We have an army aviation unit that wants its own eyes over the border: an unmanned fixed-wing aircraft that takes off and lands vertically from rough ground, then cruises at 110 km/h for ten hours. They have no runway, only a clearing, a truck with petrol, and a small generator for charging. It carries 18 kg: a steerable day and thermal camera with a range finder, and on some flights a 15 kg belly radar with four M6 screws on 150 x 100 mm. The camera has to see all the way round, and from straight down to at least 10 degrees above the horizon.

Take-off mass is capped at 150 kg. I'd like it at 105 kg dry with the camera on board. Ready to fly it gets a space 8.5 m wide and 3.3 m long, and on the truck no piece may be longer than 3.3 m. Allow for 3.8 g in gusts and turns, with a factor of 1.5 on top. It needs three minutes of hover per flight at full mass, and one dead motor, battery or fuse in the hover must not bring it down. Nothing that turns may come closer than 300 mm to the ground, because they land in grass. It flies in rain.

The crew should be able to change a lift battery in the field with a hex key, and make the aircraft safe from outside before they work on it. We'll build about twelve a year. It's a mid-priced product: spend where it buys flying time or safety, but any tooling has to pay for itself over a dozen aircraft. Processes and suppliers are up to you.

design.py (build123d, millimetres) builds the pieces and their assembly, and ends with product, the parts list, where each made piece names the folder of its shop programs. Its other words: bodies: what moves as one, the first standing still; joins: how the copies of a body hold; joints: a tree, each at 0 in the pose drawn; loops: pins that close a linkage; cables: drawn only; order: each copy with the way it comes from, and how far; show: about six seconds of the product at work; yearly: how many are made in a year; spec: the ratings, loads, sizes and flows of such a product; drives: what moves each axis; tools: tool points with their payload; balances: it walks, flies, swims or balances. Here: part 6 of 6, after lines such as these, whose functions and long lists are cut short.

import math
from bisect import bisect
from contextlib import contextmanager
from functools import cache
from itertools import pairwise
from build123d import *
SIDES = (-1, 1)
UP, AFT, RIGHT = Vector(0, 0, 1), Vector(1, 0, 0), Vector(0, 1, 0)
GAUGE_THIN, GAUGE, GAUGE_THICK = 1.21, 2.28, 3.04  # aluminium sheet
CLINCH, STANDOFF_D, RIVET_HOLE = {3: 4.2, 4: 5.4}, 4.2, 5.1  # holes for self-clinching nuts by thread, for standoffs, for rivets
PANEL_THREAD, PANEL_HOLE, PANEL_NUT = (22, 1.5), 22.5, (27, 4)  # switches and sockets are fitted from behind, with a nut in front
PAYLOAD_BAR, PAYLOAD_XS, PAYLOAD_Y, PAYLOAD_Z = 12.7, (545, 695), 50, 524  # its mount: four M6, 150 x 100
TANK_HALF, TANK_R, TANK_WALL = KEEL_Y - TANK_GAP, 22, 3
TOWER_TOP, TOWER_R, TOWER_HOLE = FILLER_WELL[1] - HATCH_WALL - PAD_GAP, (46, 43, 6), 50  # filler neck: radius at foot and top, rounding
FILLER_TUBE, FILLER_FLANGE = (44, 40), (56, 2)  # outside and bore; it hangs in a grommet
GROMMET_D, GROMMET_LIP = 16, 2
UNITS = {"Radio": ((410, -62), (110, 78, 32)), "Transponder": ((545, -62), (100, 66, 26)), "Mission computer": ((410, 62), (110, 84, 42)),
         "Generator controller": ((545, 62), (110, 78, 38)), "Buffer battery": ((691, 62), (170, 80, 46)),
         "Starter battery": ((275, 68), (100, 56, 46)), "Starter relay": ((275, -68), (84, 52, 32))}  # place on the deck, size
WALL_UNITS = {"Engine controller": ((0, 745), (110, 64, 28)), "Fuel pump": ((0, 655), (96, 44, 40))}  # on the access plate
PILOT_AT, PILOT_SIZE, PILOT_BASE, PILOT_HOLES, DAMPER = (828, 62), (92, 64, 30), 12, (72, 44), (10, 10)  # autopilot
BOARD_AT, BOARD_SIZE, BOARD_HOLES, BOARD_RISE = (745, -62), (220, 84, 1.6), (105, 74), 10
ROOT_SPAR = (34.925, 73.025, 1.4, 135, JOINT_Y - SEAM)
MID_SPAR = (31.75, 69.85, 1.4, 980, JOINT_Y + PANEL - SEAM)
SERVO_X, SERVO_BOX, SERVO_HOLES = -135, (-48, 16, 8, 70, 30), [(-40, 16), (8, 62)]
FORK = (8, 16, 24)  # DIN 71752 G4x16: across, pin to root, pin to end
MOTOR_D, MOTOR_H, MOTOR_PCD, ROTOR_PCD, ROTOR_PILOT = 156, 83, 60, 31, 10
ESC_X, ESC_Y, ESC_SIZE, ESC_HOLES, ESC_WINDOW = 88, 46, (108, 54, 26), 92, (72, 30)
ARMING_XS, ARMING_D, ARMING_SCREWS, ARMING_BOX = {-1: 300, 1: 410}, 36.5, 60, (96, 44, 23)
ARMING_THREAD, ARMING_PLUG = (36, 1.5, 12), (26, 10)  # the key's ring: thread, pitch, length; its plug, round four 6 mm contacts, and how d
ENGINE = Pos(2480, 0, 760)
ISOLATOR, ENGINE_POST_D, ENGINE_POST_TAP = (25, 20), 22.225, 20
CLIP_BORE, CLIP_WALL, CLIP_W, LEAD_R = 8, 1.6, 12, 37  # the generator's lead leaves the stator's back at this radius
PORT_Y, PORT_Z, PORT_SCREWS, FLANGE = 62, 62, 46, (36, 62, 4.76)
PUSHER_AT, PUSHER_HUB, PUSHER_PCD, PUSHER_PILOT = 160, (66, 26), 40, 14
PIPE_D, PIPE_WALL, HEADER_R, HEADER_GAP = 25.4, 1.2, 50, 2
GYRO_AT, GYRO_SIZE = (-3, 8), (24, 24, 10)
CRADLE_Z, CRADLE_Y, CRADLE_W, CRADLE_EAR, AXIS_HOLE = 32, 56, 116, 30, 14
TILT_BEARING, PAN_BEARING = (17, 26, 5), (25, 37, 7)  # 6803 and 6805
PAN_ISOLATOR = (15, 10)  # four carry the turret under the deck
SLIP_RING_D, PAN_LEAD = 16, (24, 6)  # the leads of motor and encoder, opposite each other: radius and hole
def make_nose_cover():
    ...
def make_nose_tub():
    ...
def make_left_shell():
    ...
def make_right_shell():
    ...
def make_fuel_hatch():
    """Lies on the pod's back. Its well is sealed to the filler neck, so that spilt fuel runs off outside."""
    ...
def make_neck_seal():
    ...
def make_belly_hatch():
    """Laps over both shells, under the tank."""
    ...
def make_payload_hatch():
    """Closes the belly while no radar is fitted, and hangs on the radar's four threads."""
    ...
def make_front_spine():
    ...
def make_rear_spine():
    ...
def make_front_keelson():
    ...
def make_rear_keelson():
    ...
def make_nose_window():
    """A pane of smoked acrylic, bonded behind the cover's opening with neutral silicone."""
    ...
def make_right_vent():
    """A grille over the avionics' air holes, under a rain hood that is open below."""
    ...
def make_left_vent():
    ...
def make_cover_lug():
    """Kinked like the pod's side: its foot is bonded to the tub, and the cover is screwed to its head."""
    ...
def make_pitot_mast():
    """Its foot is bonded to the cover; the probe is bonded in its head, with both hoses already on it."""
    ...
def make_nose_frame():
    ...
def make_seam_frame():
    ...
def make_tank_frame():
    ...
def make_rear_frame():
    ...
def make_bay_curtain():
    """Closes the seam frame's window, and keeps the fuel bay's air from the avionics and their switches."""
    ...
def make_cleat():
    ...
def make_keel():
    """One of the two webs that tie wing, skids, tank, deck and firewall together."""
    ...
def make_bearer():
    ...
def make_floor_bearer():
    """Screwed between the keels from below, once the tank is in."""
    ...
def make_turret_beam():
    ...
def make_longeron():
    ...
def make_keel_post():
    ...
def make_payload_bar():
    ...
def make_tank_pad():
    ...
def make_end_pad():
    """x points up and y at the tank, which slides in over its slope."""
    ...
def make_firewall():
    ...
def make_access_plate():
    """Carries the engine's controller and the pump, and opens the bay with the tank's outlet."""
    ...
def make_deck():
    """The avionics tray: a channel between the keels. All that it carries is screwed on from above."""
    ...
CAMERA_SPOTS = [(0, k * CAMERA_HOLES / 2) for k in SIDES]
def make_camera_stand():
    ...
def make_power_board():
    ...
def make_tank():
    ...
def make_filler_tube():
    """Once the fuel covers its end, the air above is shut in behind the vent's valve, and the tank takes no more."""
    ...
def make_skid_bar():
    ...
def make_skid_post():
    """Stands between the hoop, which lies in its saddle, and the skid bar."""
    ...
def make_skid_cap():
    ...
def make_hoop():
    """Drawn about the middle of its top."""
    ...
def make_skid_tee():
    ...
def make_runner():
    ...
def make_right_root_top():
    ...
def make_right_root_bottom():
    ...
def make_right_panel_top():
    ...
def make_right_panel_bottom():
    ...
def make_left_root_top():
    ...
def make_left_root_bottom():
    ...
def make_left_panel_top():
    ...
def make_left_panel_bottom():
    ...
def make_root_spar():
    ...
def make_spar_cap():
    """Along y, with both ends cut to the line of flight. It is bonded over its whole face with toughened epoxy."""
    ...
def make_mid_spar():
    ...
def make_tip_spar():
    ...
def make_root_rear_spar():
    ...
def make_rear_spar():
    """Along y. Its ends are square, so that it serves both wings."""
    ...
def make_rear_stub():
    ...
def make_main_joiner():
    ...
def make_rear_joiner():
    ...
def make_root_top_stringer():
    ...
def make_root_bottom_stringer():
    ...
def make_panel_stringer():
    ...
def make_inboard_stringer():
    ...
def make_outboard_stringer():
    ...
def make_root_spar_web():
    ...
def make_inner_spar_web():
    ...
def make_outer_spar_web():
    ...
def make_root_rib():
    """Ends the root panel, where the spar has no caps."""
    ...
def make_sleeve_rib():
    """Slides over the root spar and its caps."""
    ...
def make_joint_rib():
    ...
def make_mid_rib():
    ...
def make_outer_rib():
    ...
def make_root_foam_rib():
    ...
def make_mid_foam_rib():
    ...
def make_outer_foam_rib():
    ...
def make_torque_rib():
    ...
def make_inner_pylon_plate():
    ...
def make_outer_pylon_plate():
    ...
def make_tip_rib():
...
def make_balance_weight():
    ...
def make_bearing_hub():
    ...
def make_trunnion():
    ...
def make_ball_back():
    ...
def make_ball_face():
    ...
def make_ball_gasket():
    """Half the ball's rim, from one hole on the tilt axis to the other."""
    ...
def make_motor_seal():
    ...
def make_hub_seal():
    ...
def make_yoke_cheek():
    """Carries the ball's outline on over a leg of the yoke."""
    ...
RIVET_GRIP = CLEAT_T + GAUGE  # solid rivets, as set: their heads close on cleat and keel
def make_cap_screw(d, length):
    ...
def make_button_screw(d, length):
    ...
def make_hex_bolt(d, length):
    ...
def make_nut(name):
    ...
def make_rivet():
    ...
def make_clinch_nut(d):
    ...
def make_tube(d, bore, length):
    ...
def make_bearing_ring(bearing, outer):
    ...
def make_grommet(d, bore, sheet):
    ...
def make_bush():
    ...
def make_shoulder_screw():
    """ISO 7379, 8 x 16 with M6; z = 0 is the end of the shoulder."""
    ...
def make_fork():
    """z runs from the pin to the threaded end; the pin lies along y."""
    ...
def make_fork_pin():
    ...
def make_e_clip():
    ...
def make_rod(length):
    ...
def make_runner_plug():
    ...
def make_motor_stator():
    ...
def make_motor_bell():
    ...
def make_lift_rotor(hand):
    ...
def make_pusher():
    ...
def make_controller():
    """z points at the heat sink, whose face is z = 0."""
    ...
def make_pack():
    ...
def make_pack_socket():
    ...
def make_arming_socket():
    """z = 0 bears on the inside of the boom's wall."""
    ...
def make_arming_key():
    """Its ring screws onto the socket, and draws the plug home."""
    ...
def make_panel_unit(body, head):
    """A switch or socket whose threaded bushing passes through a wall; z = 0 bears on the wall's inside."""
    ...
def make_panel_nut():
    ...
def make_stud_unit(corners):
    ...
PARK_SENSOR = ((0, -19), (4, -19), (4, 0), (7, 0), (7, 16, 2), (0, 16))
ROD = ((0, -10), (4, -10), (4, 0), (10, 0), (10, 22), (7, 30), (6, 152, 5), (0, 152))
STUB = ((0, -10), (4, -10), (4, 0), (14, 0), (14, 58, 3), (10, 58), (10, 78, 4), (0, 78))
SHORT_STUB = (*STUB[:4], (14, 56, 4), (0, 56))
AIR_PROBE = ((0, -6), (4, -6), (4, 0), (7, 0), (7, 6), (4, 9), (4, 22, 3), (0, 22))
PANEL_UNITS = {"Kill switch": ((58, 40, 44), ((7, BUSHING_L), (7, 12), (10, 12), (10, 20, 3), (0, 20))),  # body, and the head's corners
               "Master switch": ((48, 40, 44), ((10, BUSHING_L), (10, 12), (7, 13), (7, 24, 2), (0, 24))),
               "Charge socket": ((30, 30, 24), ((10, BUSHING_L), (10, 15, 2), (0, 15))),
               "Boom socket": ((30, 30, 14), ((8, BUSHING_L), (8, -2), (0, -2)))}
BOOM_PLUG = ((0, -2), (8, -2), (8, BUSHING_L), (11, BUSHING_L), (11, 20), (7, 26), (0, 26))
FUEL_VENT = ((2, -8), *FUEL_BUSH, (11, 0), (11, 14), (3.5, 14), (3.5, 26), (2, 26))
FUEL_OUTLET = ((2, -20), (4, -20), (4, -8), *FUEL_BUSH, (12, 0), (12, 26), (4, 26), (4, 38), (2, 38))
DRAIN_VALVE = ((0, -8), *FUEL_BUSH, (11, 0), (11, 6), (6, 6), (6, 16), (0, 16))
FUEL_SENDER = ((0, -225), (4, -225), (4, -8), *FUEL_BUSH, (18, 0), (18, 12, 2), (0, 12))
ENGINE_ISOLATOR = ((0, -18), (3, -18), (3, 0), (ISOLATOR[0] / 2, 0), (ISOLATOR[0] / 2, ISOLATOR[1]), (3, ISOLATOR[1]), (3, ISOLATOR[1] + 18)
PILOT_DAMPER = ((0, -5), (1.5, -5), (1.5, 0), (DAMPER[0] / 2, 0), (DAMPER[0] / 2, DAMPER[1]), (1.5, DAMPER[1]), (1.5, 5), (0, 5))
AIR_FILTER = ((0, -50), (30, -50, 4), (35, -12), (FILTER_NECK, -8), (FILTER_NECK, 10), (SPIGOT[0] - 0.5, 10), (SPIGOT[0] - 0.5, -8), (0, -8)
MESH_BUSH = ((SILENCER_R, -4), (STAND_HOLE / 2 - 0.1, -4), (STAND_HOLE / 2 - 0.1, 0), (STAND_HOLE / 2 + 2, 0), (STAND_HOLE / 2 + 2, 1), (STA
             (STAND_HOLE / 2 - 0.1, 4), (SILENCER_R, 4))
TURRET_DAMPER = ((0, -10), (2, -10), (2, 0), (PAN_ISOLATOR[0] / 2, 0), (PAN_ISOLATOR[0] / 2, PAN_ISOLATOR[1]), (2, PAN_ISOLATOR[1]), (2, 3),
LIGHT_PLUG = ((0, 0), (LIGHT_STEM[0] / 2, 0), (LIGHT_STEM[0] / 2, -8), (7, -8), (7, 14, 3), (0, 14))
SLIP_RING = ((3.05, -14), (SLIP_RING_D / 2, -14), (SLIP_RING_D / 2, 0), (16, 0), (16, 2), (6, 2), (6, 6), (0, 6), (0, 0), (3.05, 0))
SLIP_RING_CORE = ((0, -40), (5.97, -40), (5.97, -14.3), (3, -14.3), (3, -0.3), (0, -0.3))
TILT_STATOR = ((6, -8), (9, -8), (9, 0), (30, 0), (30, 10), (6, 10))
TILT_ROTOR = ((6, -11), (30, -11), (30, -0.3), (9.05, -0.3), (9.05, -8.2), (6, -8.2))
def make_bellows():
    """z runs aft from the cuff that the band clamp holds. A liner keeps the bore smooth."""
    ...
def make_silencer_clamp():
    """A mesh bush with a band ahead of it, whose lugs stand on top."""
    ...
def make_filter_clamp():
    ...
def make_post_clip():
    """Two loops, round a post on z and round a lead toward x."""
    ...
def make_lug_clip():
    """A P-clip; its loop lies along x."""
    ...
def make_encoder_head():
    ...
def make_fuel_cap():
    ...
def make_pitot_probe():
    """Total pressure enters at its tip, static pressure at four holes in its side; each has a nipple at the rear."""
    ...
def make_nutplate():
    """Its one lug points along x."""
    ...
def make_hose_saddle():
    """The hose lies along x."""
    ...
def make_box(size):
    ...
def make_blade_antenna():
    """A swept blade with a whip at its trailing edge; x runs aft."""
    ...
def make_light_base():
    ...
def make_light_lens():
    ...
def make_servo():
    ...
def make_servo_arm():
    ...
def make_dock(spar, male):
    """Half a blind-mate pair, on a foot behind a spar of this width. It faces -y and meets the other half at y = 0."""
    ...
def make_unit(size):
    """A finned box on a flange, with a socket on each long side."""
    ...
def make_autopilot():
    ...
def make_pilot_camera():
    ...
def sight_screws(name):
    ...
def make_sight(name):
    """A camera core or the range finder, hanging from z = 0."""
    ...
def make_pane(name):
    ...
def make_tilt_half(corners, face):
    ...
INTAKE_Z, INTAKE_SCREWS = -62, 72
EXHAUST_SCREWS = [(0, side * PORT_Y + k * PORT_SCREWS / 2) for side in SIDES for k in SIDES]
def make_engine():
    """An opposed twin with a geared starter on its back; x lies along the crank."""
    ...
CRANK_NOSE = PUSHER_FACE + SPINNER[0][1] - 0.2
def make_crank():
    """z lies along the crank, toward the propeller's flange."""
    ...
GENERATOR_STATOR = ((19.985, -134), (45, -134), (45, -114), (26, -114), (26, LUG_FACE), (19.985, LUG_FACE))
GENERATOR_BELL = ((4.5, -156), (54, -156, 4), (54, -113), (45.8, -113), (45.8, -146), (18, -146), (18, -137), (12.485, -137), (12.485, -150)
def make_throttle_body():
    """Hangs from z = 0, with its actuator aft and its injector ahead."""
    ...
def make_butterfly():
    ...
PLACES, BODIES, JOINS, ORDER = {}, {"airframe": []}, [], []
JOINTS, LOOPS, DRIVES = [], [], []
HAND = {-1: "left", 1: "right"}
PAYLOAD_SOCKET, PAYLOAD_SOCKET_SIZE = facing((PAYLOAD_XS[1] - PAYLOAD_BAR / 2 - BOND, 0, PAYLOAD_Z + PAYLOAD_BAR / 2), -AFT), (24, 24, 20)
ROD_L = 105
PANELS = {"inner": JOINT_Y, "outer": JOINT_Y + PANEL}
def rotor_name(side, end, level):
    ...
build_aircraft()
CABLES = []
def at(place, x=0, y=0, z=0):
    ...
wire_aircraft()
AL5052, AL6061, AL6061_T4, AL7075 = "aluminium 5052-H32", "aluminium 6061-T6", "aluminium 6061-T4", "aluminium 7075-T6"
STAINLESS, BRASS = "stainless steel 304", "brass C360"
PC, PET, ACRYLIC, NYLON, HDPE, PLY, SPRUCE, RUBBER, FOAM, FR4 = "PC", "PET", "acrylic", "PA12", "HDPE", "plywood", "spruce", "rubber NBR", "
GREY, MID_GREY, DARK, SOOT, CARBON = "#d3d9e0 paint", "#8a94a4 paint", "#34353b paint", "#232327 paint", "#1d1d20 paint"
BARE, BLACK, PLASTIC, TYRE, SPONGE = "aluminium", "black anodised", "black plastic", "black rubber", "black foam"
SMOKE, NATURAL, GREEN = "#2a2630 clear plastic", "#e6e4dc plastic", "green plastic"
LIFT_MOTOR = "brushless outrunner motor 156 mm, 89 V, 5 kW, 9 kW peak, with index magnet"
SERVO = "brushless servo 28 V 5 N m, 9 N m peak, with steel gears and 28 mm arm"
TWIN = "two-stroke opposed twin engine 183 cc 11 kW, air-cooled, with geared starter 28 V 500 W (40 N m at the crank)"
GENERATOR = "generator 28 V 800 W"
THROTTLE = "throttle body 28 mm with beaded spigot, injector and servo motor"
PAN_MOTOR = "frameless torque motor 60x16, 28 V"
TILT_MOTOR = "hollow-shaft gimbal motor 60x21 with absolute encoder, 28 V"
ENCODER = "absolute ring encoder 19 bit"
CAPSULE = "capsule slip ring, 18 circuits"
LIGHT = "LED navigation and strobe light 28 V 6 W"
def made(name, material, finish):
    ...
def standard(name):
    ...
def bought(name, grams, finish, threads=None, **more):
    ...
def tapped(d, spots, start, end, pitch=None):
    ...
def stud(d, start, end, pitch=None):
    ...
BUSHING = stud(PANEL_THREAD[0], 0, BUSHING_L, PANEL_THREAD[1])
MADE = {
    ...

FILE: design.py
    "Header flange": (STAINLESS, STAINLESS),
    "Silencer can": (AL6061, BARE),
    "Inlet cap": (AL6061, BARE),
    "Outlet cone": (AL6061, BARE),
    "Tail pipe": (AL6061_T4, BARE),
    "Front stand": (STAINLESS, STAINLESS),
    "Heat shield": (AL5052, BARE),
    "Spinner": (AL6061, BLACK),
    "Pusher plate": (AL6061, BLACK),
    "Pan housing": (AL6061, BLACK),
    "Pan shaft": (AL7075, BLACK),
    "Pan spacer": (AL6061, BARE),
    "Pan cap": (AL6061, BLACK),
    "Yoke": (AL5052, BLACK),
    "Camera cradle": (AL5052, BLACK),
    "Bearing hub": (AL6061, BARE),
    "Trunnion": (AL7075, BARE),
    "Ball back": (NYLON, SOOT),
    "Ball face": (NYLON, SOOT),
    "Ball gasket": (RUBBER, TYRE),
    "Motor seal": (RUBBER, TYRE),
    "Hub seal": (RUBBER, TYRE),
    "Yoke cheek": (NYLON, SOOT),
    "Lead bush": (NYLON, NATURAL),
    "Hatch liner": (RUBBER, TYRE),
    "Stand shoe": (NYLON, GREY),
    "Rear keelson": (PLY, CARBON),
    "Belly hatch": (PET, GREY),
    "Floor bearer": (AL5052, BARE),
    "End pad": (FOAM, SPONGE),
    "Filler tube": (NYLON, NATURAL),
    "Root top stringer": (SPRUCE, SPRUCE),
    "Root bottom stringer": (SPRUCE, SPRUCE),
    "Panel stringer": (SPRUCE, SPRUCE),
    "Inboard stringer": (SPRUCE, SPRUCE),
    "Outboard stringer": (SPRUCE, SPRUCE),
    "Root spar web": (PLY, CARBON),
    "Inner spar web": (PLY, CARBON),
    "Outer spar web": (PLY, CARBON),
    "Fin sleeve": (AL6061, BARE),
    "Rear stand": (STAINLESS, STAINLESS),
    "Balance weight": (BRASS, "brass"),
    "Spar cap": (AL7075, BARE),
    "Sleeve rib": (PLY, CARBON),
}
BOUGHT = {
    "Bolt M6x85": standard("ISO4762 M6x85"),
    "Hex bolt M6x85": standard("ISO4017 M6x85"),
    "Hex bolt M6x50": standard("ISO4017 M6x50"),
    "Cap screw M3x16": standard("ISO4762 M3x16"),
    "Cap screw M4x25": standard("ISO4762 M4x25"),
    "Cap screw M5x16": standard("ISO4762 M5x16"),
    "Cap screw M5x40": standard("ISO4762 M5x40"),
    "Cap screw M6x20": standard("ISO4762 M6x20"),
    "Cap screw M6x40": standard("ISO4762 M6x40"),
    "Cap screw M8x20": standard("ISO4762 M8x20"),
    "Screw M3x6": standard("ISO7380 M3x6"),
    "Screw M3x8": standard("ISO7380 M3x8"),
    "Screw M3x10": standard("ISO7380 M3x10"),
    "Screw M4x8": standard("ISO7380 M4x8"),
    "Screw M4x10": standard("ISO7380 M4x10"),
    "Screw M4x16": standard("ISO7380 M4x16"),
    "Screw M5x12": standard("ISO7380 M5x12"),
    "Screw M5x16": standard("ISO7380 M5x16"),
    "Screw M6x10": standard("ISO7380 M6x10"),
    "Screw M6x12": standard("ISO7380 M6x12"),
    "Tapping screw 3.5x16": standard("TAPPING 3.5x16"),
    "Lock nut M6": standard("ISO7040 M6"),
    "Thin nut M4": standard("ISO4035 M4"),
    "Thin nut M6": standard("ISO4035 M6"),
    "Thin nut M8": standard("ISO4035 M8x1"),
    "Rivet": standard(f"RIVET 5x{RIVET_GRIP:g}"),
    "Clinch nut M3": standard("CLINCH M3"),
    "Clinch nut M4": standard("CLINCH M4"),
    "Standoff M3": standard("STANDOFF M3x10"),
    "E-clip": standard("DIN6799 3.2"),
    "Pushrod": standard(f"ROD M4x{ROD_L}"),
    "Pan bearing inner": standard("BEARING 6805"),
    "Pan bearing outer": standard("BEARING 6805"),
    "Tilt bearing inner": standard("BEARING 6803"),
    "Tilt bearing outer": standard("BEARING 6803"),
    "Fork": bought("clevis DIN 71752 G4x16", 7, "zinc steel", tapped(4, [(0, 0)], FORK[2], FORK[1])),
    "Fork pin": bought("grooved clevis pin 4x10", 1.3, STAINLESS),
    "Hinge screw": bought("shoulder screw ISO 7379 8x16 M6", 13, STAINLESS, stud(6, 0, -11)),
    "Hinge bush": bought("flanged plain bearing 8x10x12, steel-backed", 3, "zinc steel"),
    "Runner plug": bought("rubber tube plug 32 mm", 9, TYRE, material="rubber"),
    "Grommet": bought("grommet 16x8", 2, TYRE, material="rubber"),
    "Cap grommet": bought("grommet 6x3.5", 0.3, TYRE, material="rubber"),
    "Cradle grommet": bought("grommet 14x9", 1, TYRE, material="rubber"),
    "Silencer ring": bought("stainless wire-mesh bush 78x70 in a weld-on rim", 30, "blackened steel", material=STAINLESS),
    "Exhaust clamp": bought("stainless exhaust band clamp 25 mm with graphite liner", 45, STAINLESS),
    "Silencer clamp": bought("stainless band clamp 70 mm with wire-mesh cushion, in a weld-on rim", 45, "blackened steel", material=STAINLESS),
    "Bellows": bought("stainless exhaust bellows 25 mm with liner, 11 mm of sideways travel", 70, "blackened steel", material=STAINLESS),
    "Post clip": bought("cushioned twin clip for 16 and 7 to 8 mm", 9, STAINLESS),
    "Lug clip": bought("cushioned P-clip 7 mm, for M6", 5, STAINLESS),
    "Filter clamp": bought("worm-drive hose clamp DIN 3017, 32 to 50 x 9", 14, STAINLESS),
    "Isolator": bought("rubber isolator 25x20, two studs M6x18", 27, TYRE, stud(6, 0, -18) + stud(6, ISOLATOR[1], ISOLATOR[1] + 18)),
    "Damper": bought("rubber damper 10x10, M3 stud and socket", 2, TYRE, stud(3, 0, -5) + tapped(3, [(0, 0)], DAMPER[1], 5)),
    "Turret isolator": bought("fail-safe rubber isolator 15x10, M4 stud and socket, 40 N/mm", 5, TYRE, stud(4, 0, -10) + tapped(4, [(0, 0)], PAN_ISOLATOR[1], 3)),
    "Shaft nut": bought("lock nut KM4 M20x1", 19, "blackened steel", tapped(20, [(0, 0)], 0, 6, 1)),
    "Nutplate": bought("bonded one-lug nutplate M4", 3, STAINLESS, tapped(4, [(0, 0)], 0, 4)),
    "Panel nut": bought("panel nut M22x1.5", 3, BLACK, tapped(PANEL_THREAD[0], [(0, 0)], 0, PANEL_NUT[1], PANEL_THREAD[1])),
    "Motor stator": bought(LIFT_MOTOR, 820, BLACK, tapped(5, MOTOR_SCREWS, 0, 11)),
    "Motor bell": bought(LIFT_MOTOR, 580, BLACK, tapped(4, ROTOR_SCREWS, MOTOR_H, MOTOR_H - 12)),
    "Lift rotor CW": bought("carbon propeller 34x13 in, clockwise", 165, CARBON),
    "Lift rotor CCW": bought("carbon propeller 34x13 in, anticlockwise", 165, CARBON),
    "Motor controller": bought("brushless motor controller 24S 120 V 150 A, CAN, potted", 380, "aluminium", tapped(3, [(k * ESC_HOLES / 2, 0) for k in SIDES], 0, -8)),
    "Lift pack": bought("lithium polymer battery 24S 89 V 4 Ah 35 C with protection and balancing board, thermistor and blind-mate plug", 2300, "#2c4f8c plastic"),
    "Pack socket": bought("blind-mate socket, floating, two poles of 150 A and two for data", 45, PLASTIC),
    "Arming socket": bought("arming and charging socket M36x1.5, 120 V, for one pack: four 6 mm contacts of 150 A, two for data, 100 A fuse, precharge", 95, PLASTIC,
                            tapped(4, [(k * ARMING_SCREWS / 2, 0) for k in SIDES], 0, -10) + stud(ARMING_THREAD[0], 0, ARMING_THREAD[2], ARMING_THREAD[1])),
    "Arming key": bought("arming key with self-locking coupling ring M36x1.5; it bridges two poles of 150 A", 40, "#c0281e plastic",
                         tapped(ARMING_THREAD[0], [(0, 0)], 3, ARMING_THREAD[2], ARMING_THREAD[1])),
    "Boom socket": bought("keyed push-pull panel socket M22x1.5, 10 poles", 22, BLACK, BUSHING),
    "Boom plug": bought("keyed push-pull plug, 10 poles", 18, BLACK),
    "Park sensor": bought("Hall sensor M8x1, 5 V", 14, BLACK, stud(8, 0, -19, 1)),
    "Servo": bought(SERVO, 250, BLACK, tapped(3, SERVO_HOLES, -SERVO_BOX[4] / 2, SERVO_BOX[4] / 2)),
    "Servo arm": bought(SERVO, 20, "aluminium"),
    "Wing plug": bought("blind-mate plug, 24 poles, floating, on its foot", 30, PLASTIC),
    "Wing socket": bought("blind-mate socket, 24 poles, on its foot", 30, PLASTIC),
    "Light base": bought(LIGHT, 60, "chrome"),
    "Light lens": bought(LIGHT, 25, "clear"),
    "Light plug": bought("keyed push-pull plug, 2 poles", 6, PLASTIC),
    "Engine": bought(TWIN, 5600, "aluminium", tapped(5, EXHAUST_SCREWS, PORT_Z, PORT_Z - 14)
                     + tapped(5, [(0, side * INTAKE_SCREWS / 2) for side in SIDES], INTAKE_Z, INTAKE_Z + 14)),
    "Crank": bought(TWIN, 1700, "blackened steel", tapped(5, PUSHER_SCREWS, PUSHER_AT, PUSHER_AT - 12) + tapped(6, [(0, 0)], CRANK_NOSE, CRANK_NOSE - 16)
                    + tapped(8, [(0, 0)], -150, -130)),
    "Generator stator": bought(GENERATOR, 620, "copper"),
    "Generator bell": bought(GENERATOR, 480, BLACK),
    "Throttle body": bought(THROTTLE, 320, BLACK),
    "Butterfly": bought(THROTTLE, 15, "brass"),
    "Generator screw": bought("socket cap screw M8x20, class 8.8, left-hand thread", 13, "blackened steel", stud(8, 0, -20)),
    "Air filter": bought("foam air filter 36 mm with rubber neck", 70, TYRE, material="rubber"),
    "Pusher": bought("carbon pusher propeller 30x22 in", 320, CARBON),
    "Fuel cap": bought("fuel cap 40 mm, unvented, with grip and expanding NBR seal", 60, "#3a6fc0 paint", material="rubber NBR"),
    "Fuel outlet": bought("tank top outlet 6 mm with shut-off cock, NBR bush and weighted pickup strainer", 45, "brass", material="rubber NBR"),
    "Fuel vent": bought("tank vent with roll-over valve and NBR bush; it holds 20 mbar and lets air in freely", 15, PLASTIC, material="rubber NBR"),
    "Drain valve": bought("push-to-drain fuel sump valve with NBR bush", 18, "brass", material="rubber NBR"),
    "Filler grommet": bought("NBR tank grommet for a 44 mm tube in a 50 mm hole", 6, TYRE, material="rubber NBR"),
    "Hose saddle": bought("bonded nylon saddle with tie, for 6 mm", 1, PLASTIC),
    "Fuel sender": bought("capacitive fuel level sensor 5 V with NBR bush", 70, PLASTIC, material="rubber NBR"),
    "Radio": bought("command and video radio 28 V 30 W", 420, BLACK),
    "Transponder": bought("transponder and satellite receiver 28 V 8 W", 220, "#a03024 paint"),
    "Mission computer": bought("mission computer 28 V 25 W with two gimbal motor drivers on their own inlet", 520, BLACK),
    "Generator controller": bought("generator controller 28 V 800 W with CAN and 35 A fuse", 480, "aluminium"),
    "Buffer battery": bought("cased lithium battery 7S 26 V 6 Ah with 40 A fuse, protection board and thermistor", 1050, "#2c4f8c plastic"),
    "Starter battery": bought("cased lithium battery 7S 26 V 1.8 Ah 45 C with 50 A slow fuse, protection board and thermistor", 380, "#2c4f8c plastic"),
    "Starter relay": bought("sealed starter relay 28 V 100 A with coil suppressor", 110, PLASTIC),
    "Engine controller": bought("engine control and ignition unit 28 V", 330, BLACK),
    "Fuel pump": bought("fuel pump with filter and regulator 28 V 3 bar", 260, "aluminium"),
    "Autopilot": bought("autopilot with two 5 V inlets, three CAN lines, triple inertial sensors, satellite receiver and air data", 190, "#d06a1c paint"),
    "Pilot camera": bought("video camera 5 V", 80, PLASTIC, tapped(3, CAMERA_SPOTS, 0, 8)),
    "Kill switch": bought("latching stop switch M22x1.5, eight poles, 28 V 10 A", 120, "#c0281e plastic", BUSHING),
    "Master switch": bought("battery switch M22x1.5 with key, two poles, 48 V 60 A", 110, PLASTIC, BUSHING),
    "Charge socket": bought("charging socket M22x1.5 with cap, four poles, 30 V 10 A", 30, PLASTIC, BUSHING),
    "Payload socket": bought("keyed payload socket with cap, 28 V 5 A, CAN and Ethernet", 25, PLASTIC),
    "Rod antenna": bought("rod antenna 2.4 GHz, M8x1 bulkhead socket", 35, "#e8e4d8 plastic", stud(8, 0, -10, 1)),
    "Stub antenna": bought("helical satellite antenna, M8x1 bulkhead socket", 30, "#e8e8e8 plastic", stud(8, 0, -10, 1)),
    "Short antenna": bought("helical satellite antenna for the autopilot, M8x1 bulkhead socket", 22, "#1c1c1e plastic", stud(8, 0, -10, 1)),
    "Air probe": bought("outside air temperature probe 5 V, 8 mm spigot", 6, "#1c1c1e plastic"),
    "Blade antenna": bought("blade antenna with VHF whip", 140, GREY),
    "Pitot probe": bought("pitot-static probe 8 mm with two nipples", 25, STAINLESS),
    "Pan stator": bought(PAN_MOTOR, 130, "copper"),
    "Pan rotor": bought(PAN_MOTOR, 70, "blackened steel"),
    "Encoder head": bought(ENCODER, 9, GREEN),
    "Encoder ring": bought(ENCODER, 18, "blackened steel"),
    "Slip ring": bought(CAPSULE, 14, PLASTIC),
    "Slip ring core": bought(CAPSULE, 6, PLASTIC),
    "Tilt stator": bought(TILT_MOTOR, 120, BLACK, tapped(3, TILT_SCREWS, 10, 3)),
    "Tilt rotor": bought(TILT_MOTOR, 90, BLACK, tapped(3, TILT_SCREWS, -11, -4)),
    "Gyro": bought("three-axis rate gyro for line-of-sight stabilisation, 5 V", 12, BLACK),
    "Day sight": bought("zoom camera block 30x, 9 to 36 V", 320, BLACK, tapped(4, sight_screws("Day"), 0, -9)),
    "Day pane": bought("sapphire window 50x2", 15, "clear", material="glass"),
    "Thermal sight": bought("thermal camera core 640x512 with zoom lens, 9 to 36 V", 620, BLACK, tapped(4, sight_screws("Thermal"), 0, -9)),
    "Thermal pane": bought("germanium window 58x2", 28, "#30343c paint", material="glass"),
    "Range sight": bought("laser range finder 5 km, 9 to 36 V", 90, BLACK, tapped(4, sight_screws("Range"), 0, -9)),
    "Range pane": bought("glass window 26x2", 3, "clear", material="glass"),
}

if __name__ == "__main__":
    assembly = Compound(children=[
        *[place * make_nose_cover() for place in PLACES["Nose cover"]],  # Nose cover
        *[place * make_nose_tub() for place in PLACES["Nose tub"]],  # Nose tub
        *[place * make_left_shell() for place in PLACES["Left shell"]],  # Left shell
        *[place * make_right_shell() for place in PLACES["Right shell"]],  # Right shell
        *[place * make_fuel_hatch() for place in PLACES["Fuel hatch"]],  # Fuel hatch
        *[place * make_neck_seal() for place in PLACES["Neck seal"]],  # Neck seal
        *[place * make_payload_hatch() for place in PLACES["Payload hatch"]],  # Payload hatch
        *[place * make_belly_hatch() for place in PLACES["Belly hatch"]],  # Belly hatch
        *[place * make_nose_window() for place in PLACES["Nose window"]],  # Nose window
        *[place * make_left_vent() for place in PLACES["Left vent"]],  # Left vent
        *[place * make_right_vent() for place in PLACES["Right vent"]],  # Right vent
        *[place * make_cover_lug() for place in PLACES["Cover lug"]],  # Cover lug
        *[place * make_pitot_mast() for place in PLACES["Pitot mast"]],  # Pitot mast
        *[place * make_nose_frame() for place in PLACES["Nose frame"]],  # Nose frame
        *[place * make_seam_frame() for place in PLACES["Seam frame"]],  # Seam frame
        *[place * make_tank_frame() for place in PLACES["Tank frame"]],  # Tank frame
        *[place * make_rear_frame() for place in PLACES["Rear frame"]],  # Rear frame
        *[place * make_front_spine() for place in PLACES["Front spine"]],  # Front spine
        *[place * make_rear_spine() for place in PLACES["Rear spine"]],  # Rear spine
        *[place * make_front_keelson() for place in PLACES["Front keelson"]],  # Front keelson
        *[place * make_rear_keelson() for place in PLACES["Rear keelson"]],  # Rear keelson
        *[place * make_bay_curtain() for place in PLACES["Bay curtain"]],  # Bay curtain
        *[place * make_keel() for place in PLACES["Keel"]],  # Keel
        *[place * make_longeron() for place in PLACES["Longeron"]],  # Longeron
        *[place * make_keel_post() for place in PLACES["Keel post"]],  # Keel post
        *[place * make_cleat() for place in PLACES["Cleat"]],  # Cleat
        *[place * make_bearer() for place in PLACES["Bearer"]],  # Bearer
        *[place * make_floor_bearer() for place in PLACES["Floor bearer"]],  # Floor bearer
        *[place * make_turret_beam() for place in PLACES["Turret beam"]],  # Turret beam
        *[place * make_payload_bar() for place in PLACES["Payload bar"]],  # Payload bar
        *[place * make_tank_pad() for place in PLACES["Tank pad"]],  # Tank pad
        *[place * make_end_pad() for place in PLACES["End pad"]],  # End pad
        *[place * make_firewall() for place in PLACES["Firewall"]],  # Firewall
        *[place * make_access_plate() for place in PLACES["Access plate"]],  # Access plate
        *[place * make_deck() for place in PLACES["Deck"]],  # Deck
        *[place * make_camera_stand() for place in PLACES["Camera stand"]],  # Camera stand
        *[place * make_power_board() for place in PLACES["Power board"]],  # Power board
        *[place * make_tank() for place in PLACES["Tank"]],  # Tank
        *[place * make_filler_tube() for place in PLACES["Filler tube"]],  # Filler tube
        *[place * make_skid_bar() for place in PLACES["Skid bar"]],  # Skid bar
        *[place * make_skid_post() for place in PLACES["Skid post"]],  # Skid post
        *[place * make_skid_cap() for place in PLACES["Skid cap"]],  # Skid cap
        *[place * make_hoop() for place in PLACES["Hoop"]],  # Hoop

        *[place * make_skid_tee() for place in PLACES["Skid tee"]],  # Skid tee
        *[place * make_runner() for place in PLACES["Runner"]],  # Runner
        *[place * make_left_root_top() for place in PLACES["Left root top"]],  # Left root top
        *[place * make_left_root_bottom() for place in PLACES["Left root bottom"]],  # Left root bottom
        *[place * make_left_panel_top() for place in PLACES["Left panel top"]],  # Left panel top
        *[place * make_left_panel_bottom() for place in PLACES["Left panel bottom"]],  # Left panel bottom
        *[place * make_right_root_top() for place in PLACES["Right root top"]],  # Right root top
        *[place * make_right_root_bottom() for place in PLACES["Right root bottom"]],  # Right root bottom
        *[place * make_right_panel_top() for place in PLACES["Right panel top"]],  # Right panel top
        *[place * make_right_panel_bottom() for place in PLACES["Right panel bottom"]],  # Right panel bottom
        *[place * make_main_joiner() for place in PLACES["Main joiner"]],  # Main joiner
        *[place * make_rear_joiner() for place in PLACES["Rear joiner"]],  # Rear joiner
        *[place * make_root_spar() for place in PLACES["Root spar"]],  # Root spar
        *[place * make_spar_cap() for place in PLACES["Spar cap"]],  # Spar cap
        *[place * make_sleeve_rib() for place in PLACES["Sleeve rib"]],  # Sleeve rib
        *[place * make_mid_spar() for place in PLACES["Mid spar"]],  # Mid spar
        *[place * make_torque_rib() for place in PLACES["Torque rib"]],  # Torque rib
        *[place * make_tip_spar() for place in PLACES["Tip spar"]],  # Tip spar
        *[place * make_root_rear_spar() for place in PLACES["Root rear spar"]],  # Root rear spar
        *[place * make_rear_spar() for place in PLACES["Rear spar"]],  # Rear spar
        *[place * make_rear_stub() for place in PLACES["Rear stub"]],  # Rear stub
        *[place * make_root_rib() for place in PLACES["Root rib"]],  # Root rib
        *[place * make_joint_rib() for place in PLACES["Joint rib"]],  # Joint rib
        *[place * make_mid_rib() for place in PLACES["Mid rib"]],  # Mid rib
        *[place * make_outer_rib() for place in PLACES["Outer rib"]],  # Outer rib
        *[place * make_root_foam_rib() for place in PLACES["Root foam rib"]],  # Root foam rib
        *[place * make_mid_foam_rib() for place in PLACES["Mid foam rib"]],  # Mid foam rib
        *[place * make_outer_foam_rib() for place in PLACES["Outer foam rib"]],  # Outer foam rib
        *[place * make_root_top_stringer() for place in PLACES["Root top stringer"]],  # Root top stringer
        *[place * make_root_bottom_stringer() for place in PLACES["Root bottom stringer"]],  # Root bottom stringer
        *[place * make_panel_stringer() for place in PLACES["Panel stringer"]],  # Panel stringer
        *[place * make_inboard_stringer() for place in PLACES["Inboard stringer"]],  # Inboard stringer
        *[place * make_outboard_stringer() for place in PLACES["Outboard stringer"]],  # Outboard stringer
        *[place * make_root_spar_web() for place in PLACES["Root spar web"]],  # Root spar web
        *[place * make_inner_spar_web() for place in PLACES["Inner spar web"]],  # Inner spar web
        *[place * make_outer_spar_web() for place in PLACES["Outer spar web"]],  # Outer spar web
        *[place * make_inner_pylon_plate() for place in PLACES["Inner pylon plate"]],  # Inner pylon plate
        *[place * make_outer_pylon_plate() for place in PLACES["Outer pylon plate"]],  # Outer pylon plate
        *[place * make_tip_rib() for place in PLACES["Tip rib"]],  # Tip rib
        *[place * make_port_flap() for place in PLACES["Port flap"]],  # Port flap
        *[place * make_elevon_top() for place in PLACES["Elevon top"]],  # Elevon top
        *[place * make_elevon_bottom() for place in PLACES["Elevon bottom"]],  # Elevon bottom
        *[place * make_trailing_strip() for place in PLACES["Trailing strip"]],  # Trailing strip
        *[place * make_elevon_rib() for place in PLACES["Elevon rib"]],  # Elevon rib
        *[place * make_horn() for place in PLACES["Horn"]],  # Horn
        *[place * make_torque_tube() for place in PLACES["Torque tube"]],  # Torque tube
        *[place * make_hinge_plug() for place in PLACES["Hinge plug"]],  # Hinge plug
        *[place * make_elevon_rest() for place in PLACES["Elevon rest"]],  # Elevon rest
        *[place * make_left_inboard_block() for place in PLACES["Left inboard block"]],  # Left inboard block
        *[place * make_left_outboard_block() for place in PLACES["Left outboard block"]],  # Left outboard block
        *[place * make_right_inboard_block() for place in PLACES["Right inboard block"]],  # Right inboard block
        *[place * make_right_outboard_block() for place in PLACES["Right outboard block"]],  # Right outboard block
        *[place * make_servo_hatch() for place in PLACES["Servo hatch"]],  # Servo hatch
        *[place * make_hatch_ring() for place in PLACES["Hatch ring"]],  # Hatch ring
        *[place * make_outer_fin_shell() for place in PLACES["Outer fin shell"]],  # Outer fin shell
        *[place * make_inner_fin_shell() for place in PLACES["Inner fin shell"]],  # Inner fin shell
        *[place * make_fin_core() for place in PLACES["Fin core"]],  # Fin core
        *[place * make_fin_plate() for place in PLACES["Fin plate"]],  # Fin plate
        *[place * make_fin_sleeve() for place in PLACES["Fin sleeve"]],  # Fin sleeve
        *[place * make_boom() for place in PLACES["Boom"]],  # Boom
        *[place * make_boom_frame() for place in PLACES["Boom frame"]],  # Boom frame
        *[place * make_motor_mount() for place in PLACES["Motor mount"]],  # Motor mount
        *[place * make_lead_bush() for place in PLACES["Lead bush"]],  # Lead bush
        *[place * make_hatch_liner() for place in PLACES["Hatch liner"]],  # Hatch liner
        *[place * make_stand_shoe() for place in PLACES["Stand shoe"]],  # Stand shoe
        *[place * make_rotor_plate() for place in PLACES["Rotor plate"]],  # Rotor plate
        *[place * make_boom_cone() for place in PLACES["Boom cone"]],  # Boom cone
        *[place * make_pack_cradle() for place in PLACES["Pack cradle"]],  # Pack cradle
        *[place * make_pack_pad() for place in PLACES["Pack pad"]],  # Pack pad
        *[place * make_pack_hatch() for place in PLACES["Pack hatch"]],  # Pack hatch
        *[place * make_left_ramp() for place in PLACES["Left ramp"]],  # Left ramp
        *[place * make_right_ramp() for place in PLACES["Right ramp"]],  # Right ramp
        *[place * make_engine_post() for place in PLACES["Engine post"]],  # Engine post
        *[place * make_header() for place in PLACES["Header"]],  # Header
        *[place * make_header_flange() for place in PLACES["Header flange"]],  # Header flange
        *[place * make_silencer_can() for place in PLACES["Silencer can"]],  # Silencer can
        *[place * make_inlet_cap() for place in PLACES["Inlet cap"]],  # Inlet cap
        *[place * make_outlet_cone() for place in PLACES["Outlet cone"]],  # Outlet cone
        *[place * make_tail_pipe() for place in PLACES["Tail pipe"]],  # Tail pipe
        *[place * make_front_stand() for place in PLACES["Front stand"]],  # Front stand
        *[place * make_rear_stand() for place in PLACES["Rear stand"]],  # Rear stand
        *[place * make_heat_shield() for place in PLACES["Heat shield"]],  # Heat shield
        *[place * make_spinner() for place in PLACES["Spinner"]],  # Spinner
        *[place * make_pusher_plate() for place in PLACES["Pusher plate"]],  # Pusher plate
        *[place * make_pan_housing() for place in PLACES["Pan housing"]],  # Pan housing
        *[place * make_pan_shaft() for place in PLACES["Pan shaft"]],  # Pan shaft
        *[place * make_pan_spacer() for place in PLACES["Pan spacer"]],  # Pan spacer
        *[place * make_pan_cap() for place in PLACES["Pan cap"]],  # Pan cap
        *[place * make_yoke() for place in PLACES["Yoke"]],  # Yoke
        *[place * make_camera_cradle() for place in PLACES["Camera cradle"]],  # Camera cradle
        *[place * make_balance_weight() for place in PLACES["Balance weight"]],  # Balance weight
        *[place * make_bearing_hub() for place in PLACES["Bearing hub"]],  # Bearing hub
        *[place * make_trunnion() for place in PLACES["Trunnion"]],  # Trunnion
        *[place * make_ball_back() for place in PLACES["Ball back"]],  # Ball back
        *[place * make_ball_face() for place in PLACES["Ball face"]],  # Ball face
        *[place * make_ball_gasket() for place in PLACES["Ball gasket"]],  # Ball gasket
        *[place * make_motor_seal() for place in PLACES["Motor seal"]],  # Motor seal
        *[place * make_hub_seal() for place in PLACES["Hub seal"]],  # Hub seal
        *[place * make_yoke_cheek() for place in PLACES["Yoke cheek"]],  # Yoke cheek
        *[place * make_cap_screw(6, 85) for place in PLACES["Bolt M6x85"]],  # Bolt M6x85
        *[place * make_hex_bolt(6, 85) for place in PLACES["Hex bolt M6x85"]],  # Hex bolt M6x85
        *[place * make_hex_bolt(6, 50) for place in PLACES["Hex bolt M6x50"]],  # Hex bolt M6x50
        *[place * make_cap_screw(3, 16) for place in PLACES["Cap screw M3x16"]],  # Cap screw M3x16
        *[place * make_cap_screw(4, 25) for place in PLACES["Cap screw M4x25"]],  # Cap screw M4x25
        *[place * make_cap_screw(5, 16) for place in PLACES["Cap screw M5x16"]],  # Cap screw M5x16
        *[place * make_cap_screw(5, 40) for place in PLACES["Cap screw M5x40"]],  # Cap screw M5x40
        *[place * make_cap_screw(6, 20) for place in PLACES["Cap screw M6x20"]],  # Cap screw M6x20
        *[place * make_cap_screw(6, 40) for place in PLACES["Cap screw M6x40"]],  # Cap screw M6x40
        *[place * make_cap_screw(8, 20) for place in PLACES["Cap screw M8x20"]],  # Cap screw M8x20
        *[place * make_button_screw(3, 6) for place in PLACES["Screw M3x6"]],  # Screw M3x6
        *[place * make_button_screw(3, 8) for place in PLACES["Screw M3x8"]],  # Screw M3x8
        *[place * make_button_screw(3, 10) for place in PLACES["Screw M3x10"]],  # Screw M3x10
        *[place * make_button_screw(4, 8) for place in PLACES["Screw M4x8"]],  # Screw M4x8
        *[place * make_button_screw(4, 10) for place in PLACES["Screw M4x10"]],  # Screw M4x10
        *[place * make_button_screw(4, 16) for place in PLACES["Screw M4x16"]],  # Screw M4x16
        *[place * make_button_screw(5, 12) for place in PLACES["Screw M5x12"]],  # Screw M5x12
        *[place * make_button_screw(5, 16) for place in PLACES["Screw M5x16"]],  # Screw M5x16
        *[place * make_button_screw(6, 10) for place in PLACES["Screw M6x10"]],  # Screw M6x10
        *[place * make_button_screw(6, 12) for place in PLACES["Screw M6x12"]],  # Screw M6x12
        *[place * make_button_screw(3.5, 16) for place in PLACES["Tapping screw 3.5x16"]],  # Tapping screw 3.5x16
        *[place * make_nut("ISO7040 M6") for place in PLACES["Lock nut M6"]],  # Lock nut M6
        *[place * make_nut("ISO4035 M4") for place in PLACES["Thin nut M4"]],  # Thin nut M4
        *[place * make_nut("ISO4035 M6") for place in PLACES["Thin nut M6"]],  # Thin nut M6
        *[place * make_nut("ISO4035 M8x1") for place in PLACES["Thin nut M8"]],  # Thin nut M8
        *[place * make_rivet() for place in PLACES["Rivet"]],  # Rivet
        *[place * make_clinch_nut(3) for place in PLACES["Clinch nut M3"]],  # Clinch nut M3
        *[place * make_clinch_nut(4) for place in PLACES["Clinch nut M4"]],  # Clinch nut M4
        *[place * make_tube(STANDOFF_D, 3, BOARD_RISE) for place in PLACES["Standoff M3"]],  # Standoff M3
        *[place * make_e_clip() for place in PLACES["E-clip"]],  # E-clip
        *[place * make_rod(ROD_L) for place in PLACES["Pushrod"]],  # Pushrod
        *[place * make_bearing_ring(PAN_BEARING, False) for place in PLACES["Pan bearing inner"]],  # Pan bearing inner
        *[place * make_bearing_ring(PAN_BEARING, True) for place in PLACES["Pan bearing outer"]],  # Pan bearing outer
        *[place * make_bearing_ring(TILT_BEARING, False) for place in PLACES["Tilt bearing inner"]],  # Tilt bearing inner
        *[place * make_bearing_ring(TILT_BEARING, True) for place in PLACES["Tilt bearing outer"]],  # Tilt bearing outer
        *[place * make_fork() for place in PLACES["Fork"]],  # Fork
        *[place * make_fork_pin() for place in PLACES["Fork pin"]],  # Fork pin
        *[place * make_shoulder_screw() for place in PLACES["Hinge screw"]],  # Hinge screw
        *[place * make_bush() for place in PLACES["Hinge bush"]],  # Hinge bush
        *[place * make_runner_plug() for place in PLACES["Runner plug"]],  # Runner plug
        *[place * make_grommet(GROMMET_D, CLIP_BORE, GAUGE_THICK) for place in PLACES["Grommet"]],  # Grommet
        *[place * make_grommet(PAN_LEAD[1], 3.5, GAUGE) for place in PLACES["Cap grommet"]],  # Cap grommet
        *[place * make_grommet(AXIS_HOLE, 9, GAUGE_THICK) for place in PLACES["Cradle grommet"]],  # Cradle grommet
        *[place * make_stud_unit(MESH_BUSH) for place in PLACES["Silencer ring"]],  # Silencer ring
        *[place * make_tube(PIPE_D + 7, PIPE_D, 40) for place in PLACES["Exhaust clamp"]],  # Exhaust clamp
        *[place * make_silencer_clamp() for place in PLACES["Silencer clamp"]],  # Silencer clamp
        *[place * make_bellows() for place in PLACES["Bellows"]],  # Bellows
        *[place * make_post_clip() for place in PLACES["Post clip"]],  # Post clip
        *[place * make_lug_clip() for place in PLACES["Lug clip"]],  # Lug clip
        *[place * make_stud_unit(ENGINE_ISOLATOR) for place in PLACES["Isolator"]],  # Isolator
        *[place * make_stud_unit(PILOT_DAMPER) for place in PLACES["Damper"]],  # Damper
        *[place * make_stud_unit(TURRET_DAMPER) for place in PLACES["Turret isolator"]],  # Turret isolator
        *[place * make_tube(32, 20, 6) for place in PLACES["Shaft nut"]],  # Shaft nut
        *[place * make_nutplate() for place in PLACES["Nutplate"]],  # Nutplate
        *[place * make_panel_nut() for place in PLACES["Panel nut"]],  # Panel nut
        *[place * make_motor_stator() for place in PLACES["Motor stator"]],  # Motor stator
        *[place * make_motor_bell() for place in PLACES["Motor bell"]],  # Motor bell
        *[place * make_lift_rotor(-1) for place in PLACES["Lift rotor CW"]],  # Lift rotor CW
        *[place * make_lift_rotor(1) for place in PLACES["Lift rotor CCW"]],  # Lift rotor CCW
        *[place * make_controller() for place in PLACES["Motor controller"]],  # Motor controller
        *[place * make_pack() for place in PLACES["Lift pack"]],  # Lift pack
        *[place * make_pack_socket() for place in PLACES["Pack socket"]],  # Pack socket
        *[place * make_arming_socket() for place in PLACES["Arming socket"]],  # Arming socket
        *[place * make_arming_key() for place in PLACES["Arming key"]],  # Arming key
        *[place * make_panel_unit(*PANEL_UNITS["Boom socket"]) for place in PLACES["Boom socket"]],  # Boom socket
        *[place * make_stud_unit(BOOM_PLUG) for place in PLACES["Boom plug"]],  # Boom plug
        *[place * make_stud_unit(PARK_SENSOR) for place in PLACES["Park sensor"]],  # Park sensor
        *[place * make_servo() for place in PLACES["Servo"]],  # Servo
        *[place * make_servo_arm() for place in PLACES["Servo arm"]],  # Servo arm
        *[place * make_dock(ROOT_SPAR[0], True) for place in PLACES["Wing plug"]],  # Wing plug
        *[place * make_dock(MID_SPAR[0], False) for place in PLACES["Wing socket"]],  # Wing socket
        *[place * make_light_base() for place in PLACES["Light base"]],  # Light base
        *[place * make_light_lens() for place in PLACES["Light lens"]],  # Light lens
        *[place * make_stud_unit(LIGHT_PLUG) for place in PLACES["Light plug"]],  # Light plug
        *[place * make_engine() for place in PLACES["Engine"]],  # Engine
        *[place * make_crank() for place in PLACES["Crank"]],  # Crank
        *[place * make_stud_unit(GENERATOR_STATOR) for place in PLACES["Generator stator"]],  # Generator stator
        *[place * make_stud_unit(GENERATOR_BELL) for place in PLACES["Generator bell"]],  # Generator bell
        *[place * make_throttle_body() for place in PLACES["Throttle body"]],  # Throttle body
        *[place * make_butterfly() for place in PLACES["Butterfly"]],  # Butterfly
        *[place * make_cap_screw(8, 20) for place in PLACES["Generator screw"]],  # Generator screw
        *[place * make_stud_unit(AIR_FILTER) for place in PLACES["Air filter"]],  # Air filter
        *[place * make_filter_clamp() for place in PLACES["Filter clamp"]],  # Filter clamp
        *[place * make_pusher() for place in PLACES["Pusher"]],  # Pusher
        *[place * make_fuel_cap() for place in PLACES["Fuel cap"]],  # Fuel cap
        *[place * make_stud_unit(FUEL_OUTLET) for place in PLACES["Fuel outlet"]],  # Fuel outlet
        *[place * make_stud_unit(FUEL_VENT) for place in PLACES["Fuel vent"]],  # Fuel vent
        *[place * make_stud_unit(DRAIN_VALVE) for place in PLACES["Drain valve"]],  # Drain valve
        *[place * make_grommet(TOWER_HOLE + 0.6, FILLER_TUBE[0] - 0.6, TANK_WALL) for place in PLACES["Filler grommet"]],  # Filler grommet
        *[place * make_hose_saddle() for place in PLACES["Hose saddle"]],  # Hose saddle
        *[place * make_stud_unit(FUEL_SENDER) for place in PLACES["Fuel sender"]],  # Fuel sender
        *[place * make_unit(UNITS["Radio"][1]) for place in PLACES["Radio"]],  # Radio
        *[place * make_unit(UNITS["Transponder"][1]) for place in PLACES["Transponder"]],  # Transponder
        *[place * make_unit(UNITS["Mission computer"][1]) for place in PLACES["Mission computer"]],  # Mission computer
        *[place * make_unit(UNITS["Generator controller"][1]) for place in PLACES["Generator controller"]],  # Generator controller
        *[place * make_unit(UNITS["Buffer battery"][1]) for place in PLACES["Buffer battery"]],  # Buffer battery
        *[place * make_unit(UNITS["Starter battery"][1]) for place in PLACES["Starter battery"]],  # Starter battery
        *[place * make_unit(UNITS["Starter relay"][1]) for place in PLACES["Starter relay"]],  # Starter relay
        *[place * make_unit(WALL_UNITS["Engine controller"][1]) for place in PLACES["Engine controller"]],  # Engine controller
        *[place * make_unit(WALL_UNITS["Fuel pump"][1]) for place in PLACES["Fuel pump"]],  # Fuel pump
        *[place * make_autopilot() for place in PLACES["Autopilot"]],  # Autopilot
        *[place * make_pilot_camera() for place in PLACES["Pilot camera"]],  # Pilot camera
        *[place * make_panel_unit(*PANEL_UNITS["Kill switch"]) for place in PLACES["Kill switch"]],  # Kill switch
        *[place * make_panel_unit(*PANEL_UNITS["Master switch"]) for place in PLACES["Master switch"]],  # Master switch
        *[place * make_panel_unit(*PANEL_UNITS["Charge socket"]) for place in PLACES["Charge socket"]],  # Charge socket
        *[place * make_box(PAYLOAD_SOCKET_SIZE) for place in PLACES["Payload socket"]],  # Payload socket
        *[place * make_stud_unit(ROD) for place in PLACES["Rod antenna"]],  # Rod antenna
        *[place * make_stud_unit(STUB) for place in PLACES["Stub antenna"]],  # Stub antenna
        *[place * make_stud_unit(SHORT_STUB) for place in PLACES["Short antenna"]],  # Short antenna
        *[place * make_stud_unit(AIR_PROBE) for place in PLACES["Air probe"]],  # Air probe
        *[place * make_blade_antenna() for place in PLACES["Blade antenna"]],  # Blade antenna
        *[place * make_pitot_probe() for place in PLACES["Pitot probe"]],  # Pitot probe
        *[place * make_tube(59.95, 41, 16) for place in PLACES["Pan stator"]],  # Pan stator
        *[place * make_tube(40, 22.05, 16) for place in PLACES["Pan rotor"]],  # Pan rotor
        *[place * make_encoder_head() for place in PLACES["Encoder head"]],  # Encoder head
        *[place * make_tube(36, 22.05, 6) for place in PLACES["Encoder ring"]],  # Encoder ring
        *[place * make_stud_unit(SLIP_RING) for place in PLACES["Slip ring"]],  # Slip ring
        *[place * make_stud_unit(SLIP_RING_CORE) for place in PLACES["Slip ring core"]],  # Slip ring core
        *[place * make_tilt_half(TILT_STATOR, 10) for place in PLACES["Tilt stator"]],  # Tilt stator
        *[place * make_tilt_half(TILT_ROTOR, -11) for place in PLACES["Tilt rotor"]],  # Tilt rotor
        *[place * make_box(GYRO_SIZE) for place in PLACES["Gyro"]],  # Gyro
        *[place * make_sight("Day") for place in PLACES["Day sight"]],  # Day sight
        *[place * make_pane("Day") for place in PLACES["Day pane"]],  # Day pane
        *[place * make_sight("Thermal") for place in PLACES["Thermal sight"]],  # Thermal sight
        *[place * make_pane("Thermal") for place in PLACES["Thermal pane"]],  # Thermal pane
        *[place * make_sight("Range") for place in PLACES["Range sight"]],  # Range sight
        *[place * make_pane("Range") for place in PLACES["Range pane"]],  # Range pane
    ])

ROTORS = {rotor_name(side, end, level): side * end * level for side in SIDES for end in SIDES for level in SIDES}
ROTOR_THRUST, PUSHER_THRUST = 360, 300  # newtons at full power
ELEVONS = {f"{HAND[side]} {which} elevon": side for side in SIDES for which in PANELS}


def lifting(turns):
    return {name: 360 * turns * hand for name, hand in ROTORS.items()}


product = {
    "name": "VTOL surveillance aircraft",
    "yearly": 12,
    "pieces": {name: made(name, *spec) for name, spec in MADE.items()} | BOUGHT,
    "bodies": BODIES,
    "joins": JOINS,
    "joints": JOINTS,
    "loops": LOOPS,
    "drives": DRIVES,
    "tools": [{"on": "Payload bar-1", "at": [sum(PAYLOAD_XS) / 2, 0, PAYLOAD_Z], "payload_kg": 18}],
    "balances": True,
    # 89 V, 55 A in hover and 110 A for seconds, eight times: lift pack, its socket, both poles through that motor's own arming key and 100 A
    #   fuse, motor controller (16 mm2), three phases to its motor (10 mm2). The charger plugs in instead of the key, and reads the pack's data line.
    #   Each controller reads its park sensor, and takes CAN, its own pulse line and two enable lines from the boom's cable.
    # 28 V, 14 A and at most 29 (6 mm2): generator, its controller (35 A fuse), power board; the buffer battery (40 A fuse) backs it through
    #   the master switch. Fused branches: each of the four servos (2.5 A peak, 4 A fuse), each wing-tip light (1 A), engine controller
    #   (ignition, injector, throttle, pump and the starter relay's coil, 5 A), payload (5 A), gimbal drivers (3 A), radio and mission
    #   computer (2 A each), transponder and generator signal (1 A each).
    #   The turret's motors, encoders, gyro and sights hang on the mission computer; all but the pan drive's leads pass the slip ring.
    # 26 V, 35 A for seconds and 71 stalled (4 mm2), apart from the bus: starter battery (50 A slow fuse), starter relay beside it, starter.
    #   The long lead is dead unless the engine controller cranks. Both batteries are charged at the charge socket.
    # 5 V, 0.6 A, twice: two fused regulators for 9 to 72 V, each to its own inlet of the autopilot, which feeds the fuel sender and the air probe.
    # CAN: three lines, each with a terminator at both far ends: booms, wings, and engine with avionics. Should a line fail, the eight
    #   controllers and four servos follow their pulse lines.
    # The kill switch has eight poles, each behind its own fuse: engine and starter relay, the four servos, gimbal drivers, and the
    #   enable lines A and B. Either enable line keeps the lift controllers running, so no one fuse or contact stops them.
    "cables": CABLES,
    "order": ORDER,
    "show": [
        {"move": {"tilt": 90, **{name: 18 * side for name, side in ELEVONS.items()}}, "seconds": 1},
        {"move": {**lifting(3), "pan": 60, **dict.fromkeys(ELEVONS, -18)}, "seconds": 1.5, "steady": True},
        {"move": {**lifting(6), "pusher": 1080, "throttle": 80, "pan": -60, "tilt": 60, **dict.fromkeys(ELEVONS, 12)}, "seconds": 1.5, "steady": True},
        {"move": {"pusher": 2520, "throttle": 45, "pan": 120, "tilt": 40, **{name: -18 * side for name, side in ELEVONS.items()}}, "seconds": 2, "steady": True},
    ],
    "spec": {"grams": 105000, "size": [2900, 7700, None],
             "loads": [*({"on": f"Motor stator-{k}", "newtons": ROTOR_THRUST, "way": list(UP)} for k in (1, len(ROTORS))),
                       {"on": "Engine-1", "newtons": PUSHER_THRUST, "way": list(-AFT)}],
             "flows": [{"of": "exhaust gas", "bar": 0.2, "bore": 20, "in": list(at(ENGINE, 0, side * PORT_Y, PORT_Z + 10)),
                        "out": list(at(tail_place(side) * TAIL_END, z=-5))} for side in SIDES]},
}
